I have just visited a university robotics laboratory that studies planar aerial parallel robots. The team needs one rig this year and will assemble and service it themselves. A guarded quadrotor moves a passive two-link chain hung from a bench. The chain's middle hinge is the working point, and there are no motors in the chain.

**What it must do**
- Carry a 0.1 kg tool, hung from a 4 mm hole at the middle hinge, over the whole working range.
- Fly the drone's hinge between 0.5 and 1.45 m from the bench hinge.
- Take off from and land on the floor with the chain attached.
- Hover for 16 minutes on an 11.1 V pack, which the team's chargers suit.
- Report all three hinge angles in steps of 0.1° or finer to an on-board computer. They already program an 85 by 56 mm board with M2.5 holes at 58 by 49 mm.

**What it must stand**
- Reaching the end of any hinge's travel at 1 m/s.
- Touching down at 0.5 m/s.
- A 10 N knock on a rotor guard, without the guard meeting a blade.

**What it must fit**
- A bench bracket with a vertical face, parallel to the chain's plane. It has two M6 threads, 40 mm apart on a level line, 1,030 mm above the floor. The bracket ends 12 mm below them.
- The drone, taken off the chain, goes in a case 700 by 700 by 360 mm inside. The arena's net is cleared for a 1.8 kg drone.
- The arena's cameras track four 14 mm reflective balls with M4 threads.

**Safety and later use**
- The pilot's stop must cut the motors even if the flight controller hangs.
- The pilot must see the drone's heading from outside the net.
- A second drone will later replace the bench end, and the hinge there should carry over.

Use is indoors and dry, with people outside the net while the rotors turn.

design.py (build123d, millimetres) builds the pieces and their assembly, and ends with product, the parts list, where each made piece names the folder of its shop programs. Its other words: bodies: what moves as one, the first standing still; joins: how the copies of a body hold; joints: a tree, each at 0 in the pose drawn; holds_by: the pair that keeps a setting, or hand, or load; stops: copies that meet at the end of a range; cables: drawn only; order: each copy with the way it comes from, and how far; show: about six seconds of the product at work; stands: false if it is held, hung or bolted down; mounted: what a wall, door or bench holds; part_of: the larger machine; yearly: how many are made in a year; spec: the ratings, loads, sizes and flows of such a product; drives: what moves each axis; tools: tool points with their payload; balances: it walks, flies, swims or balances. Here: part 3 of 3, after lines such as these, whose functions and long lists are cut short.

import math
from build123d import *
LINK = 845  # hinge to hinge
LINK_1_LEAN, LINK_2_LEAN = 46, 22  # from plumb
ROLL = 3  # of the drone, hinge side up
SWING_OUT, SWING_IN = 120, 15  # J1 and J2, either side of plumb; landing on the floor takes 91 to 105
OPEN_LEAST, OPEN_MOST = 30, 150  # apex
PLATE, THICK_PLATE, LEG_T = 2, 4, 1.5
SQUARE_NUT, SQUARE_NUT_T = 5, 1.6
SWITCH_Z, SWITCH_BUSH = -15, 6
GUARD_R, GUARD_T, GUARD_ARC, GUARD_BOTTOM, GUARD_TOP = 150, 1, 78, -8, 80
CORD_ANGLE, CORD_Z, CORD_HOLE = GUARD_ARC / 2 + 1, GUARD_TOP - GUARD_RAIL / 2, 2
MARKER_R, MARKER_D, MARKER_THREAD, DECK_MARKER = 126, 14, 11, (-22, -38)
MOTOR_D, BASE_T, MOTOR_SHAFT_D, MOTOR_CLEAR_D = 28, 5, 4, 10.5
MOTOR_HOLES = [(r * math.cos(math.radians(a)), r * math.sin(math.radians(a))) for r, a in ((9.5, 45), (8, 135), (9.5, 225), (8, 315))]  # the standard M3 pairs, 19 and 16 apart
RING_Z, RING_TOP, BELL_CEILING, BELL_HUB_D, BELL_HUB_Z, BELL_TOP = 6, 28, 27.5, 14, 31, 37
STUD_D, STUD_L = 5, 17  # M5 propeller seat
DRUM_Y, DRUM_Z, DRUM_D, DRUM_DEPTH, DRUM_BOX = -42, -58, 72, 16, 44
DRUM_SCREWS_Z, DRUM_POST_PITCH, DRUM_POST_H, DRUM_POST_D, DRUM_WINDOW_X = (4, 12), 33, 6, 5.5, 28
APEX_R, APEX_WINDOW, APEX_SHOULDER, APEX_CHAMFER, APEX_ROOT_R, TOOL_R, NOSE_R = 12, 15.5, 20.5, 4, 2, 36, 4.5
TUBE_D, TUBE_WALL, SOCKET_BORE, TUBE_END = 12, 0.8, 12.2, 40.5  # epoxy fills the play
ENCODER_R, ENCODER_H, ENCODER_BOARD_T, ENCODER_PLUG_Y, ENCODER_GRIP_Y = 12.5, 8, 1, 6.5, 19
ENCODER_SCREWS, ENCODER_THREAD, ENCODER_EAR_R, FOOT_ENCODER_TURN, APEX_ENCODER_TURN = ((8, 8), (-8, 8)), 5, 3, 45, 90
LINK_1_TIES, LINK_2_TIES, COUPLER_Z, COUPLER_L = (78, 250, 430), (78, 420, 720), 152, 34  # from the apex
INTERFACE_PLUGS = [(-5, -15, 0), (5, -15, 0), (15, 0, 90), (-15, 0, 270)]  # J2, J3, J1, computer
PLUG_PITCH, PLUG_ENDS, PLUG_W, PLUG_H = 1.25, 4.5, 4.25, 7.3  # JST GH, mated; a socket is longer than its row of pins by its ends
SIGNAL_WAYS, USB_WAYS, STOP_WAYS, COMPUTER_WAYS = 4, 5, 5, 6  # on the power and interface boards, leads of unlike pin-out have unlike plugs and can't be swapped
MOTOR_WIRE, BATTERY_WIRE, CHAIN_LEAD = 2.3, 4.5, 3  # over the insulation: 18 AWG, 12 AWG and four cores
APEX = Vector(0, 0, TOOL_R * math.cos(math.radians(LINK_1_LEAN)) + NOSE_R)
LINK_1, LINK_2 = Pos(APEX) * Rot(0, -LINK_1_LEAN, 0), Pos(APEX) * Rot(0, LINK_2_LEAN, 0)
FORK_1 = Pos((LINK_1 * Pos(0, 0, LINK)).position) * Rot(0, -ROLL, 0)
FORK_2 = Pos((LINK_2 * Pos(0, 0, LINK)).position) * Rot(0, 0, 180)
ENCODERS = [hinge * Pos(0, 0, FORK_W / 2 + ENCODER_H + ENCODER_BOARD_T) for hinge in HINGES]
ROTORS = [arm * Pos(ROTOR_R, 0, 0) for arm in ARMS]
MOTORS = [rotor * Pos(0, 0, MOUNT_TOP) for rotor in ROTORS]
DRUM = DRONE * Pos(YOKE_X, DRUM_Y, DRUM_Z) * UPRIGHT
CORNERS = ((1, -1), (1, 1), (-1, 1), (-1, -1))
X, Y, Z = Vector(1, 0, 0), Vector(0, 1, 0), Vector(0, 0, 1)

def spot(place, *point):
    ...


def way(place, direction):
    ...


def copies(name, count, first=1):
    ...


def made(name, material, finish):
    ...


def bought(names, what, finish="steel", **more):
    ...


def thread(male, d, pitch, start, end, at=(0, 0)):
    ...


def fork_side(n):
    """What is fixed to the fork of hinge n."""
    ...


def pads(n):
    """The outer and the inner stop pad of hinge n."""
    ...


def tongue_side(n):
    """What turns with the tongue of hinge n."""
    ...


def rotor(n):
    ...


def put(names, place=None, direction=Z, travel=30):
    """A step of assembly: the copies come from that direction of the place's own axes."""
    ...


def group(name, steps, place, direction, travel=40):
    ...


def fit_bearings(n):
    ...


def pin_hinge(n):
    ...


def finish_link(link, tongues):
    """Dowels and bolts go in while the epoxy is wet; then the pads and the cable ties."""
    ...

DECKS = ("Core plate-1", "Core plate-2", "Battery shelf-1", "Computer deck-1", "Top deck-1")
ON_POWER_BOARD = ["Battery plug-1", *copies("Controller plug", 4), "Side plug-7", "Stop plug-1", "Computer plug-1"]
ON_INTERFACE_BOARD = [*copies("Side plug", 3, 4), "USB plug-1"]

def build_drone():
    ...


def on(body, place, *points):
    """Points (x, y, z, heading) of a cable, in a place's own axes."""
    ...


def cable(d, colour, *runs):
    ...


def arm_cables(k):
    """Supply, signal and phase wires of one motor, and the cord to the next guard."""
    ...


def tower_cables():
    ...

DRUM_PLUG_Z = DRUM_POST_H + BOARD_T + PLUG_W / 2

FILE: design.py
def chain_cables():
    beside = -(TUBE_D + CHAIN_LEAD) / 2
    encoder = lambda body, k: on(body, ENCODERS[k], (-11, -ENCODER_GRIP_Y - 14, PLUG_W / 2, X), *[(0, -y, PLUG_W / 2, Y) for y in (ENCODER_GRIP_Y + 3, ENCODER_PLUG_Y + PLUG_H / 2)])

    def down_link_1(plug, y):
        """Through its grip, once round a service loop behind the drum, in a sag to link 1, and along it toward the apex."""
        x, edge, _ = INTERFACE_PLUGS[plug]
        back = 1.1 * y - 12
        drum = on("drone", DRUM, (x, edge - PLUG_H / 2, DRUM_PLUG_Z, -Y), (x, -DRUM_BOX / 2, DRUM_PLUG_Z, -Y), (x, -31, 0.5, -Z), (x / 2 + 12, -27, back + 1, (1, 0.7, -0.1)), (22, -3, back, Y), (-4, 23, back - 1, -X), (-30, -3, back - 4, -Y), (6, -38, back - 7, (0.75, -1, 0)))
        return drum + on("link 1", LINK_1, (-99, -1.2 * y - 14, LINK - 127, (-0.15, 0.1, -1)), (-93, -1.2 * y - 6, LINK - 264, (0.25, 0.05, -1)), (beside - 4, -y, LINK_1_TIES[2] + 25, (0.35, 0, -1)), *[(beside, -y, z, -Z) for z in reversed(LINK_1_TIES)])

    return [
        cable(CHAIN_LEAD, "black", on("drone", DRUM, (INTERFACE_PLUGS[2][0] + PLUG_H / 2, 0, DRUM_PLUG_Z, X), (DRUM_WINDOW_X, 0, 0, -Z), (39, -2, -10, (1, -0.1, 0))), encoder("drone", 0)),
        cable(CHAIN_LEAD, "black", down_link_1(0, -CHAIN_LEAD / 2), on("link 1", LINK_1, (-8, 14, 56, (0.3, 0.8, -1)), (16, 31, 32, (1, 0.2, -0.7))), encoder("link 1", 2)),
        cable(CHAIN_LEAD, "black", down_link_1(1, CHAIN_LEAD / 2), on("link 1", LINK_1, (-11, -16, 50, (0.1, -0.8, -1)), (-4, -35, 18, (0.5, -0.1, -1))),
              on("link 2", LINK_2, (0, -35, 20, (-0.1, 0.1, 1)), (-12, -14, 52, (-0.1, 0.8, 1)), (beside, 0, LINK_2_TIES[0], Z), (beside - 1, 0, COUPLER_Z - COUPLER_L / 2, Z))),
        cable(CHAIN_LEAD, "black", on("link 2", LINK_2, (beside - 1, 0, COUPLER_Z + COUPLER_L / 2, Z), *[(beside, 0, z, Z) for z in LINK_2_TIES[1:]], (-14, 28, LINK - 55, (0.1, 0.6, 1))),
              on("anchor", ENCODERS[1] * Rot(0, 0, -FOOT_ENCODER_TURN), (10, -2, 13, (-1, 1, 0)), (-24, 9, 12, -X), (-40, -10, 8, -Y), (-14, -35, 3, (1, -0.2, 0))), encoder("anchor", 1)),
    ]


OPENING, HANG = LINK_1_LEAN + LINK_2_LEAN, LINK_1_LEAN - ROLL


def fly_to(dx, dz, turns):
    """Hinge angles that shift the drone by dx, dz at the same roll, while the rotors turn."""
    reach = FORK_1.position + Vector(dx, 0, dz) - FORK_2.position
    opening = 2 * math.degrees(math.asin(reach.length / 2 / LINK))
    lean_2 = math.degrees(math.atan2(-reach.X, -reach.Z)) - 90 + opening / 2
    hinges = {"J2": lean_2 - LINK_2_LEAN, "J3": opening - OPENING, "J1": opening - lean_2 - LINK_1_LEAN}
    return {"move": {**{name: round(angle, 1) for name, angle in hinges.items()}, **{f"rotor {n}": 360 * turns * (1 if n % 2 else -1) for n in (1, 2, 3, 4)}}, "seconds": 0.75, "steady": True}


SQUARE = 500  # side of the path that the drone flies
LAMINATE, ALLOY, HARD_ALLOY = "phenolic laminate", "aluminium 6061-T6", "aluminium 7075-T6"
CARBON, BLACK = "#1c1d1f plastic", "black anodised"
MOTOR, HINGE_BEARING = "brushless outrunner motor 2216, 880 rpm/V, 11.1 V 160 W, 13 A continuous, balanced, with M5 propeller stud", "flanged ball bearing F688ZZ 8x16x5"

PIECES = {
    **{key: value for name in ("Core plate", "Side plate", "Computer deck", "Top deck", "Battery shelf", "Mast plate", "Compass plate") for key, value in made(name, LAMINATE, CARBON).items()},
    **{key: value for name in ("Arm", "Landing frame", "Guard carrier", "Guard band", "Yoke") for key, value in made(name, HARD_ALLOY, BLACK).items()},
    **{key: value for name in ("Foot fork", "Apex fork", "Tongue", "Link tube", "Hinge pin") for key, value in made(name, HARD_ALLOY, "aluminium").items()},
    **{key: value for name in ("Motor mount", "Mast post", "Anchor block") for key, value in made(name, ALLOY, BLACK).items()},
    **{key: value for name in ("Power board", "Autopilot board", "Interface board") for key, value in made(name, "FR4", "#1d5a2c plastic").items()},
    **made("Spacer", ALLOY, "aluminium"),
    **made("Encoder board", "FR4", "white plastic"),
    **made("Stop pad", "rubber NBR", "black rubber"),
    **made("Battery pad", "rubber NBR", "black rubber"),
    **made("Battery lip", "PA12", "black plastic"),
    **made("Heading marker", "PA12", "#f25a30 plastic"),
    **made("Autopilot cover", "PA12", "white plastic"),
    **made("Encoder housing", "PA12", "white plastic"),
    **made("Interface drum", "PA12", "#8c857c plastic"),
    **made("Interface lid", "PA12", "#352c2c plastic"),
    **bought("Motor base", MOTOR, "#2a2428 paint", grams=36, threads=[thread(False, 3, 0.5, 0, BASE_T, at) for at in MOTOR_HOLES]),
    **bought("Motor bell", MOTOR, BLACK, grams=30, threads=[thread(True, STUD_D, 0.8, BELL_TOP + STUD_L, BELL_TOP + 1)]),
    **bought("Bearing outer ring", HINGE_BEARING, material="steel", grams=2.9),
    **bought("Bearing inner ring", HINGE_BEARING, material="steel", grams=1.2),
    **bought("Left propeller", "propeller 10 x 4.7, anticlockwise", "#8e8e8a plastic", material="PA6-GF30", grams=10),
    **bought("Right propeller", "propeller 10 x 4.7, clockwise", "#8e8e8a plastic", material="PA6-GF30", grams=10),
    **bought("Motor controller", "brushless speed controller 11.1 V 20 A, sensorless", "black plastic", grams=7),
    **bought("Battery", "lithium-polymer battery pack 3S 11.1 V 7000 mAh 20C with 70 A protection circuit and thermistor", "#4a4648 plastic", grams=449),
    **bought("Battery strap", "hook-and-loop battery strap 16 x 250", "black fabric", material="fabric", grams=2),
    **bought("Computer", "single-board computer 85 x 56 with heat sink and wireless LAN, 5 V 8 W", "aluminium", grams=62),
    **bought("Pilot receiver", "2.4 GHz radio-control receiver 5 V 0.2 W, with a serial output and a separate stop channel that falls silent when the link is lost", "black plastic", grams=6),
    **bought("Data radio", "2.4 GHz serial data radio with USB lead, 5 V 0.5 W", "#27406e plastic", grams=7),
    **bought("GPS receiver", "GPS receiver with compass port, 5 V 0.3 W", "#3a3c38 plastic", grams=18),
    **bought("GPS pad", "double-sided foam tape 2 mm, cut and punched by hand", "black rubber", material="foam", grams=0.3),
    **bought("Compass", "three-axis compass module 5 V 0.02 W", "black plastic", grams=3),
    **bought("Motor cut switch", "miniature toggle switch 28 V 5 A, M6 x 0.75 bush", grams=4, threads=[thread(True, SWITCH_BUSH, 0.75, -PLATE, 5)]),
    **bought("Switch nut", "ISO4035 M6x0.75"),
    **bought("Battery plug", "XT60PW socket with its plug, 30 A, 60 A peak", "#d9b022 plastic", material="PA6", grams=8),
    **bought("Controller plug", "XT30PW socket with its plug, 15 A, 30 A peak", "#d9b022 plastic", material="PA6", grams=2.2),
    **bought("Signal plug", f"JST GH top-entry socket with its plug, {SIGNAL_WAYS} ways", "#e8e2d0 plastic", material="PA6", grams=0.3),
    **bought("Side plug", f"JST GH side-entry socket with its plug, {SIGNAL_WAYS} ways", "#e8e2d0 plastic", material="PA6", grams=0.3),
    **bought("USB plug", f"JST GH side-entry socket with its plug, {USB_WAYS} ways", "#e8e2d0 plastic", material="PA6", grams=0.35),
    **bought("Stop plug", f"JST GH side-entry socket with its plug, {STOP_WAYS} ways", "#e8e2d0 plastic", material="PA6", grams=0.35),
    **bought("Computer plug", f"JST GH side-entry socket with its plug, {COMPUTER_WAYS} ways", "#e8e2d0 plastic", material="PA6", grams=0.4),
    **bought("Cable coupler", "in-line plug and socket, 4 ways, on an adhesive saddle", "black plastic", material="PA6", grams=2),
    **bought("Arm tie, Controller tie, Root tie, Yoke tie, Link tie", "cable tie 2.5 x 100", "black plastic", material="PA6", grams=0.15, flexible=True),
    **bought("Marker", "reflective marker ball 14 mm, M4", "#e6e6e2 plastic", material="PA6", grams=1.5, threads=[thread(False, 4, 0.7, 0, MARKER_THREAD)]),
    **bought("Damper", "hollow silicone damping ball 9 x 8, 30 Shore A, for flight controllers", "black rubber", material="silicone", grams=0.3),
    **bought("Autopilot weight", "self-adhesive steel weight 22 x 22 x 4", material="steel", grams=15),
    **bought("Landing shoe", "rubber edge trim with a hollow bulb 6 mm, for 1.5 mm sheet, cut to 35 mm", "black rubber", material="rubber EPDM", grams=1.1),
    **bought("Computer spacer", "nylon spacer 5 x 2.7 x 5", "white plastic", material="PA6", grams=0.1),
    **bought("Deck nut, Leg nut", "square nut DIN 562 M2.5", material="steel", grams=0.25, threads=[thread(False, 2.5, 0.45, 0, SQUARE_NUT_T)]),
    **bought("Cover nut", "broaching nut M2.5 with a knurled shank, for a hole of 4.2 in laminate", material="steel", grams=0.3, threads=[thread(False, 2.5, 0.45, -1.5, 1.5)]),
    **bought("Arm screw, Guard screw, Cover screw", "ISO7380 M2.5x8", "blackened steel"),
    **bought("Deck screw, Leg screw", "ISO7380 M2.5x10", "blackened steel"),
    **bought("Mount screw, Computer screw", "ISO7380 M2.5x12", "blackened steel"),
    **bought("Mast screw", "ISO7380 M3x8", "blackened steel"),
    **bought("Fork screw", "ISO7380 M3x10"),
    **bought("Motor screw", "ISO7380 M3x10", "blackened steel"),
    **bought("Yoke screw", "ISO7380 M3x14", "blackened steel"),
    **bought("Cross bolt", "ISO7380 M3x20"),
    **bought("Power board screw", "ISO7380 M3x25"),
    **bought("Compass screw", "ISO7380 M3x30", "stainless steel"),
    **bought("Marker screw", "ISO7380 M4x12", "blackened steel"),
    **bought("Bench screw", "ISO7380 M6x40", hosted=True),
    **bought("Encoder screw", "ISO4762 M2x12", "stainless steel"),
    **bought("Anchor screw", "ISO4762 M3x20", "blackened steel"),
    **bought("Grub screw", "ISO4026 M3x4", "blackened steel"),
    **bought("Lip screw", "TAPPING 2.2x6.5", "blackened steel"),
    **bought("Lid screw", "TAPPING 2.2x16", "blackened steel"),
    **bought("Hanger screw", "TAPPING 2.9x13"),
    **bought("Computer nut", "ISO4032 M2.5"),
    **bought("Power board nut", "ISO4032 M3"),
    **bought("Cross bolt nut", "ISO10511 M3"),
    **bought("Propeller nut", "ISO7040 M5"),
    **bought("Propeller washer", "ISO7089 M5"),
    **bought("Circlip", "DIN6799 6"),
    **bought("Link dowel", "ISO2338 3x16", "stainless steel"),
    **bought("Encoder magnet", "MAGNET 6x2.5"),
    **bought("Angle sensor", "magnetic angle sensor AS5600, 12 bit, SO-8, 3.3 V", "black plastic", grams=0.1),
}

LINK_PINS, FORK_NAMES = ("Link dowel", "Cross bolt", "Cross bolt nut"), ("Foot fork-1", "Foot fork-2", "Apex fork-1")
LINK_ENDS = ("Apex fork-1", *copies("Tongue", 3))

BODIES = {
    "anchor": ["Anchor block-1", "Foot fork-2", *copies("Bench screw", 2), *copies("Anchor screw", 4), *fork_side(2)],
    "link 2": ["Link tube-2", *tongue_side(2), *tongue_side(3), *[copy for name in LINK_PINS for copy in copies(name, 2, 3)], *copies("Link tie", 3, 4), "Cable coupler-1"],
    "link 1": ["Link tube-1", "Apex fork-1", *fork_side(3), *tongue_side(1), *[copy for name in LINK_PINS for copy in copies(name, 2)], *copies("Link tie", 3)],
    **{f"rotor {n}": rotor(n) for n in (1, 2, 3, 4)},
}

ORDER = [
    put("Anchor block-1"), put(copies("Bench screw", 2), FORK_2, Y, 50),
    *group("J2 fork", [put("Foot fork-2"), *fit_bearings(2)], FORK_2, -Z), put(copies("Anchor screw", 4), FORK_2),
    *group("link 2", [put("Link tube-2"), put("Tongue-2", LINK_2), put("Tongue-3", LINK_2, -Z), *finish_link(2, (2, 3)), put("Cable coupler-1", LINK_2, -X)], LINK_2, -Z), *pin_hinge(2),
    *group("link 1", [put("Apex fork-1"), *fit_bearings(3), put("Link tube-1", LINK_1), put("Tongue-1", LINK_1), *finish_link(1, (1,))], LINK_2, -Z), *pin_hinge(3),
    *group("drone", build_drone(), LINK_1, Z), *pin_hinge(1),
]


def put_in(steps):
    return [name for step in steps for name in (put_in(step["steps"]) if "group" in step else step["put"]) if not name.startswith("@")]


BODIES["drone"] = [name for name in put_in(ORDER) if not any(name in body for body in BODIES.values())]

product = {
    "name": "Aerial parallel robot",
    "yearly": 1,
    "pieces": PIECES,
    "bodies": BODIES,
    "joins": [
        *[[f"Bearing outer ring-{k + 1}", FORK_NAMES[k // 2], "press"] for k in range(6)],
        *[[f"Link dowel-{k + 1}", end, "press"] for k, end in enumerate(LINK_ENDS)],
        *[[f"Link tube-{k // 2 + 1}", end, "glue"] for k, end in enumerate(LINK_ENDS)],
        *[[pad, f"Tongue-{n}", "glue"] for n in (1, 2, 3) for pad in pads(n)],
        *[[f"{a}-{n}", f"{b}-{n}", how] for n in (1, 2, 3) for a, b, how in (("Encoder magnet", "Hinge pin", "glue"), ("Side plug", "Encoder board", "solder"), ("Angle sensor", "Encoder board", "solder"))],
        *[[plug, "Interface board-1", "solder"] for plug in ON_INTERFACE_BOARD],
        *[[plug, "Power board-1", "solder"] for plug in ON_POWER_BOARD],
        *[[plug, "Autopilot board-1", "solder"] for plug in copies("Signal plug", 8)],
        *[[f"Deck nut-{k + 1}", DECKS[k // 2], "glue"] for k in range(2 * len(DECKS))],
        *[[f"Leg nut-{k + 1}", f"Side plate-{k // 2 + 1}", "glue"] for k in range(4)],
        *[[f"Landing shoe-{k + 1}", f"Landing frame-{1 if y < 0 else 2}", "glue"] for k, (_, y) in enumerate(CORNERS)],
        *[[damper, plate, "snap"] for damper in copies("Damper", 4) for plate in ("Core plate-2", "Autopilot board-1")],
        *[[f"{a}-{n}", b, how] for n in (1, 2) for a, b, how in (("Cover nut", "Core plate-2", "press"), ("Battery pad", "Battery shelf-1", "glue"))],
        *[[f"Arm tie-{n}", f"Arm-{n}", "tie"] for n in (1, 2, 3, 4)], ["Root tie-1", "Arm-1", "tie"], ["Yoke tie-1", "Yoke-1", "tie"],
        *[[f"Controller tie-{n}", f"{name}-{n}", "tie"] for n in (1, 2, 3, 4) for name in ("Arm", "Motor controller")],
        *[[f"Link tie-{k + 1}", f"Link tube-{k // 3 + 1}", "tie"] for k in range(6)],
        *[[strap, "Battery-1", "tie"] for strap in copies("Battery strap", 2)],
        *[[strap, "Battery shelf-1", "tie"] for strap in copies("Battery strap", 2)],
        ["Heading marker-1", "Arm-1", "glue"], ["Heading marker-2", "Arm-4", "glue"],
        *[[f"Motor controller-{n}", f"Arm-{n}", "glue"] for n in (1, 2, 3, 4)], ["Cable coupler-1", "Link tube-2", "glue"], ["Autopilot weight-1", "Autopilot board-1", "glue"],
        ["Pilot receiver-1", "Side plate-1", "glue"], ["Data radio-1", "Top deck-1", "glue"], ["GPS pad-1", "Mast plate-1", "glue"], ["GPS receiver-1", "GPS pad-1", "glue"], ["Compass-1", "Compass plate-1", "glue"],
    ],
    "joints": [
        {"name": "J2", "type": "hinge", "on": "anchor", "moves": "link 2", "at": spot(FORK_2), "axis": [0, 1, 0], "range": [-SWING_IN - LINK_2_LEAN, SWING_OUT - LINK_2_LEAN], "holds_by": "load"},
        {"name": "J3", "type": "hinge", "on": "link 2", "moves": "link 1", "at": list(APEX), "axis": [0, -1, 0], "range": [OPEN_LEAST - OPENING, OPEN_MOST - OPENING], "holds_by": "load"},
        {"name": "J1", "type": "hinge", "on": "link 1", "moves": "drone", "at": spot(FORK_1), "axis": [0, 1, 0], "range": [-SWING_IN - HANG, SWING_OUT - HANG], "holds_by": "load"},
        *[{"name": f"rotor {k + 1}", "type": "hinge", "on": "drone", "moves": f"rotor {k + 1}", "at": spot(motor), "axis": way(motor, Z)} for k, motor in enumerate(MOTORS)],
    ],
    "stops": [
        {"joint": f"J{n}", "at": at, "between": [pad, FORK_NAMES[n - 1]]}
        for n, ends in ((1, (SWING_OUT - HANG, -SWING_IN - HANG)), (2, (SWING_OUT - LINK_2_LEAN, -SWING_IN - LINK_2_LEAN)), (3, (OPEN_MOST - OPENING, OPEN_LEAST - OPENING))) for at, pad in zip(ends, pads(n))
    ],
    # Direct drive: 880 rpm/V gives 0.0108 N m an ampere, so 0.14 N m at 13 A and 0.155 N m at 14.4 A, where a propeller lifts 9 N at 7,500 rpm.
    "drives": [{"joint": f"rotor {n}", "by": [f"Motor base-{n}", f"Motor bell-{n}"], "rated": 0.14, "peak": 0.155, "speed": 7500 * 6, "brake": False} for n in (1, 2, 3, 4)],
    "tools": [{"on": "Apex fork-1", "at": spot(LINK_1, 0, 0, -TOOL_R), "payload_kg": 0.1}],

    # Battery rail: 11.1 V from the pack, 21 A in hover and 60 A peak, by two 12 AWG leads and the XT60 plug to the power board. That plug is the final isolator.
    # Motor rail: 11.1 V, 58 A peak, through four 20 A fuses and high-side transistors on the power board. Each motor has a 20 A controller on its arm,
    #   fed by two 18 AWG wires from an XT30 plug, commanded by a lead from the autopilot, and three 18 AWG phase wires.
    # Stop: the stop switch on the pilot's transmitter, outside the net, has a channel of its own, whose lead runs from the receiver straight to the power board.
    #   A circuit there is to turn the transistors off, whatever the autopilot does, on a stop, a lost link or a broken lead; neither it nor the transistors are designed yet. The motor cut switch lies in series with it;
    #   it is set while the transmitter says stop, so no hand goes near a live rotor. Switch and stop channel share one plug of five ways.
    # Logic rail: 5 V, 3 A from the power board's fused converter, by one lead to the computer (six ways, three a pole) and one to the autopilot (four ways), which also senses the pack's voltage.
    # Autopilot, 3.3 V, 0.2 A from its own regulator: inertial sensor, barometer and buzzer on the board; leads to the pilot receiver (its supply, and the override), the GPS receiver
    #   with the compass behind it, and the computer's serial port.
    # Computer: USB leads to the data radio and the interface board. Interface board, 5 V, 0.1 A by a plug of five ways: one four-core lead with 3.3 V to each of the three hinge encoders. There are no brakes or fans.
    "cables": [*[wire for k in range(4) for wire in arm_cables(k)], *tower_cables(), *chain_cables()],
    "order": ORDER,
    "show": [fly_to(SQUARE * dx, SQUARE * dz, 4 * (k + 1)) for k, (dx, dz) in enumerate(((0, 0.5), (0, 1), (-0.5, 1), (-1, 1), (-1, 0.5), (-1, 0), (-0.5, 0), (0, 0)))],
    "balances": True,
    "stands": False,
    "mounted": ["Anchor block-1", *copies("Bench screw", 2)],
    # The rig is no part of the bench: it is bolted to the end of a bracket there, which stays above the J2 encoder
    "part_of": "laboratory bench",
    "spec": {"grams": 2130, "volts": 11.1, "watts": 660, "run_hours": 0.28, "loads": [
        # Full thrust on one of the four like arms; the drone's weight on J1's stop; knocks on a guard, along its arm, across it and across the chain's plane.
        # The drone's own mass takes most of a knock; the slim links give way to a steady side force, and the rotors keep the drone in its plane.
        # The drone can push J1 with 6 N before the rotors next to it run out, 10 N m on a stop of J2 or J3; meeting one at 1 m/s gives 14 N m
        {"on": "Motor mount-3", "newtons": 9, "way": way(MOTORS[2], Z)},
        {"joint": "J1", "newton_metres": 4.1}, {"joint": "J2", "newton_metres": 14}, {"joint": "J3", "newton_metres": 14},
        *[{"on": "Guard band-3", "newtons": 10, "way": push, "at": spot(ROTORS[2], GUARD_R + GUARD_T, 0, CORD_Z)} for push in (way(ROTORS[2], -X), way(ROTORS[2], Y), [0, -1, 0])],
    ]},
}
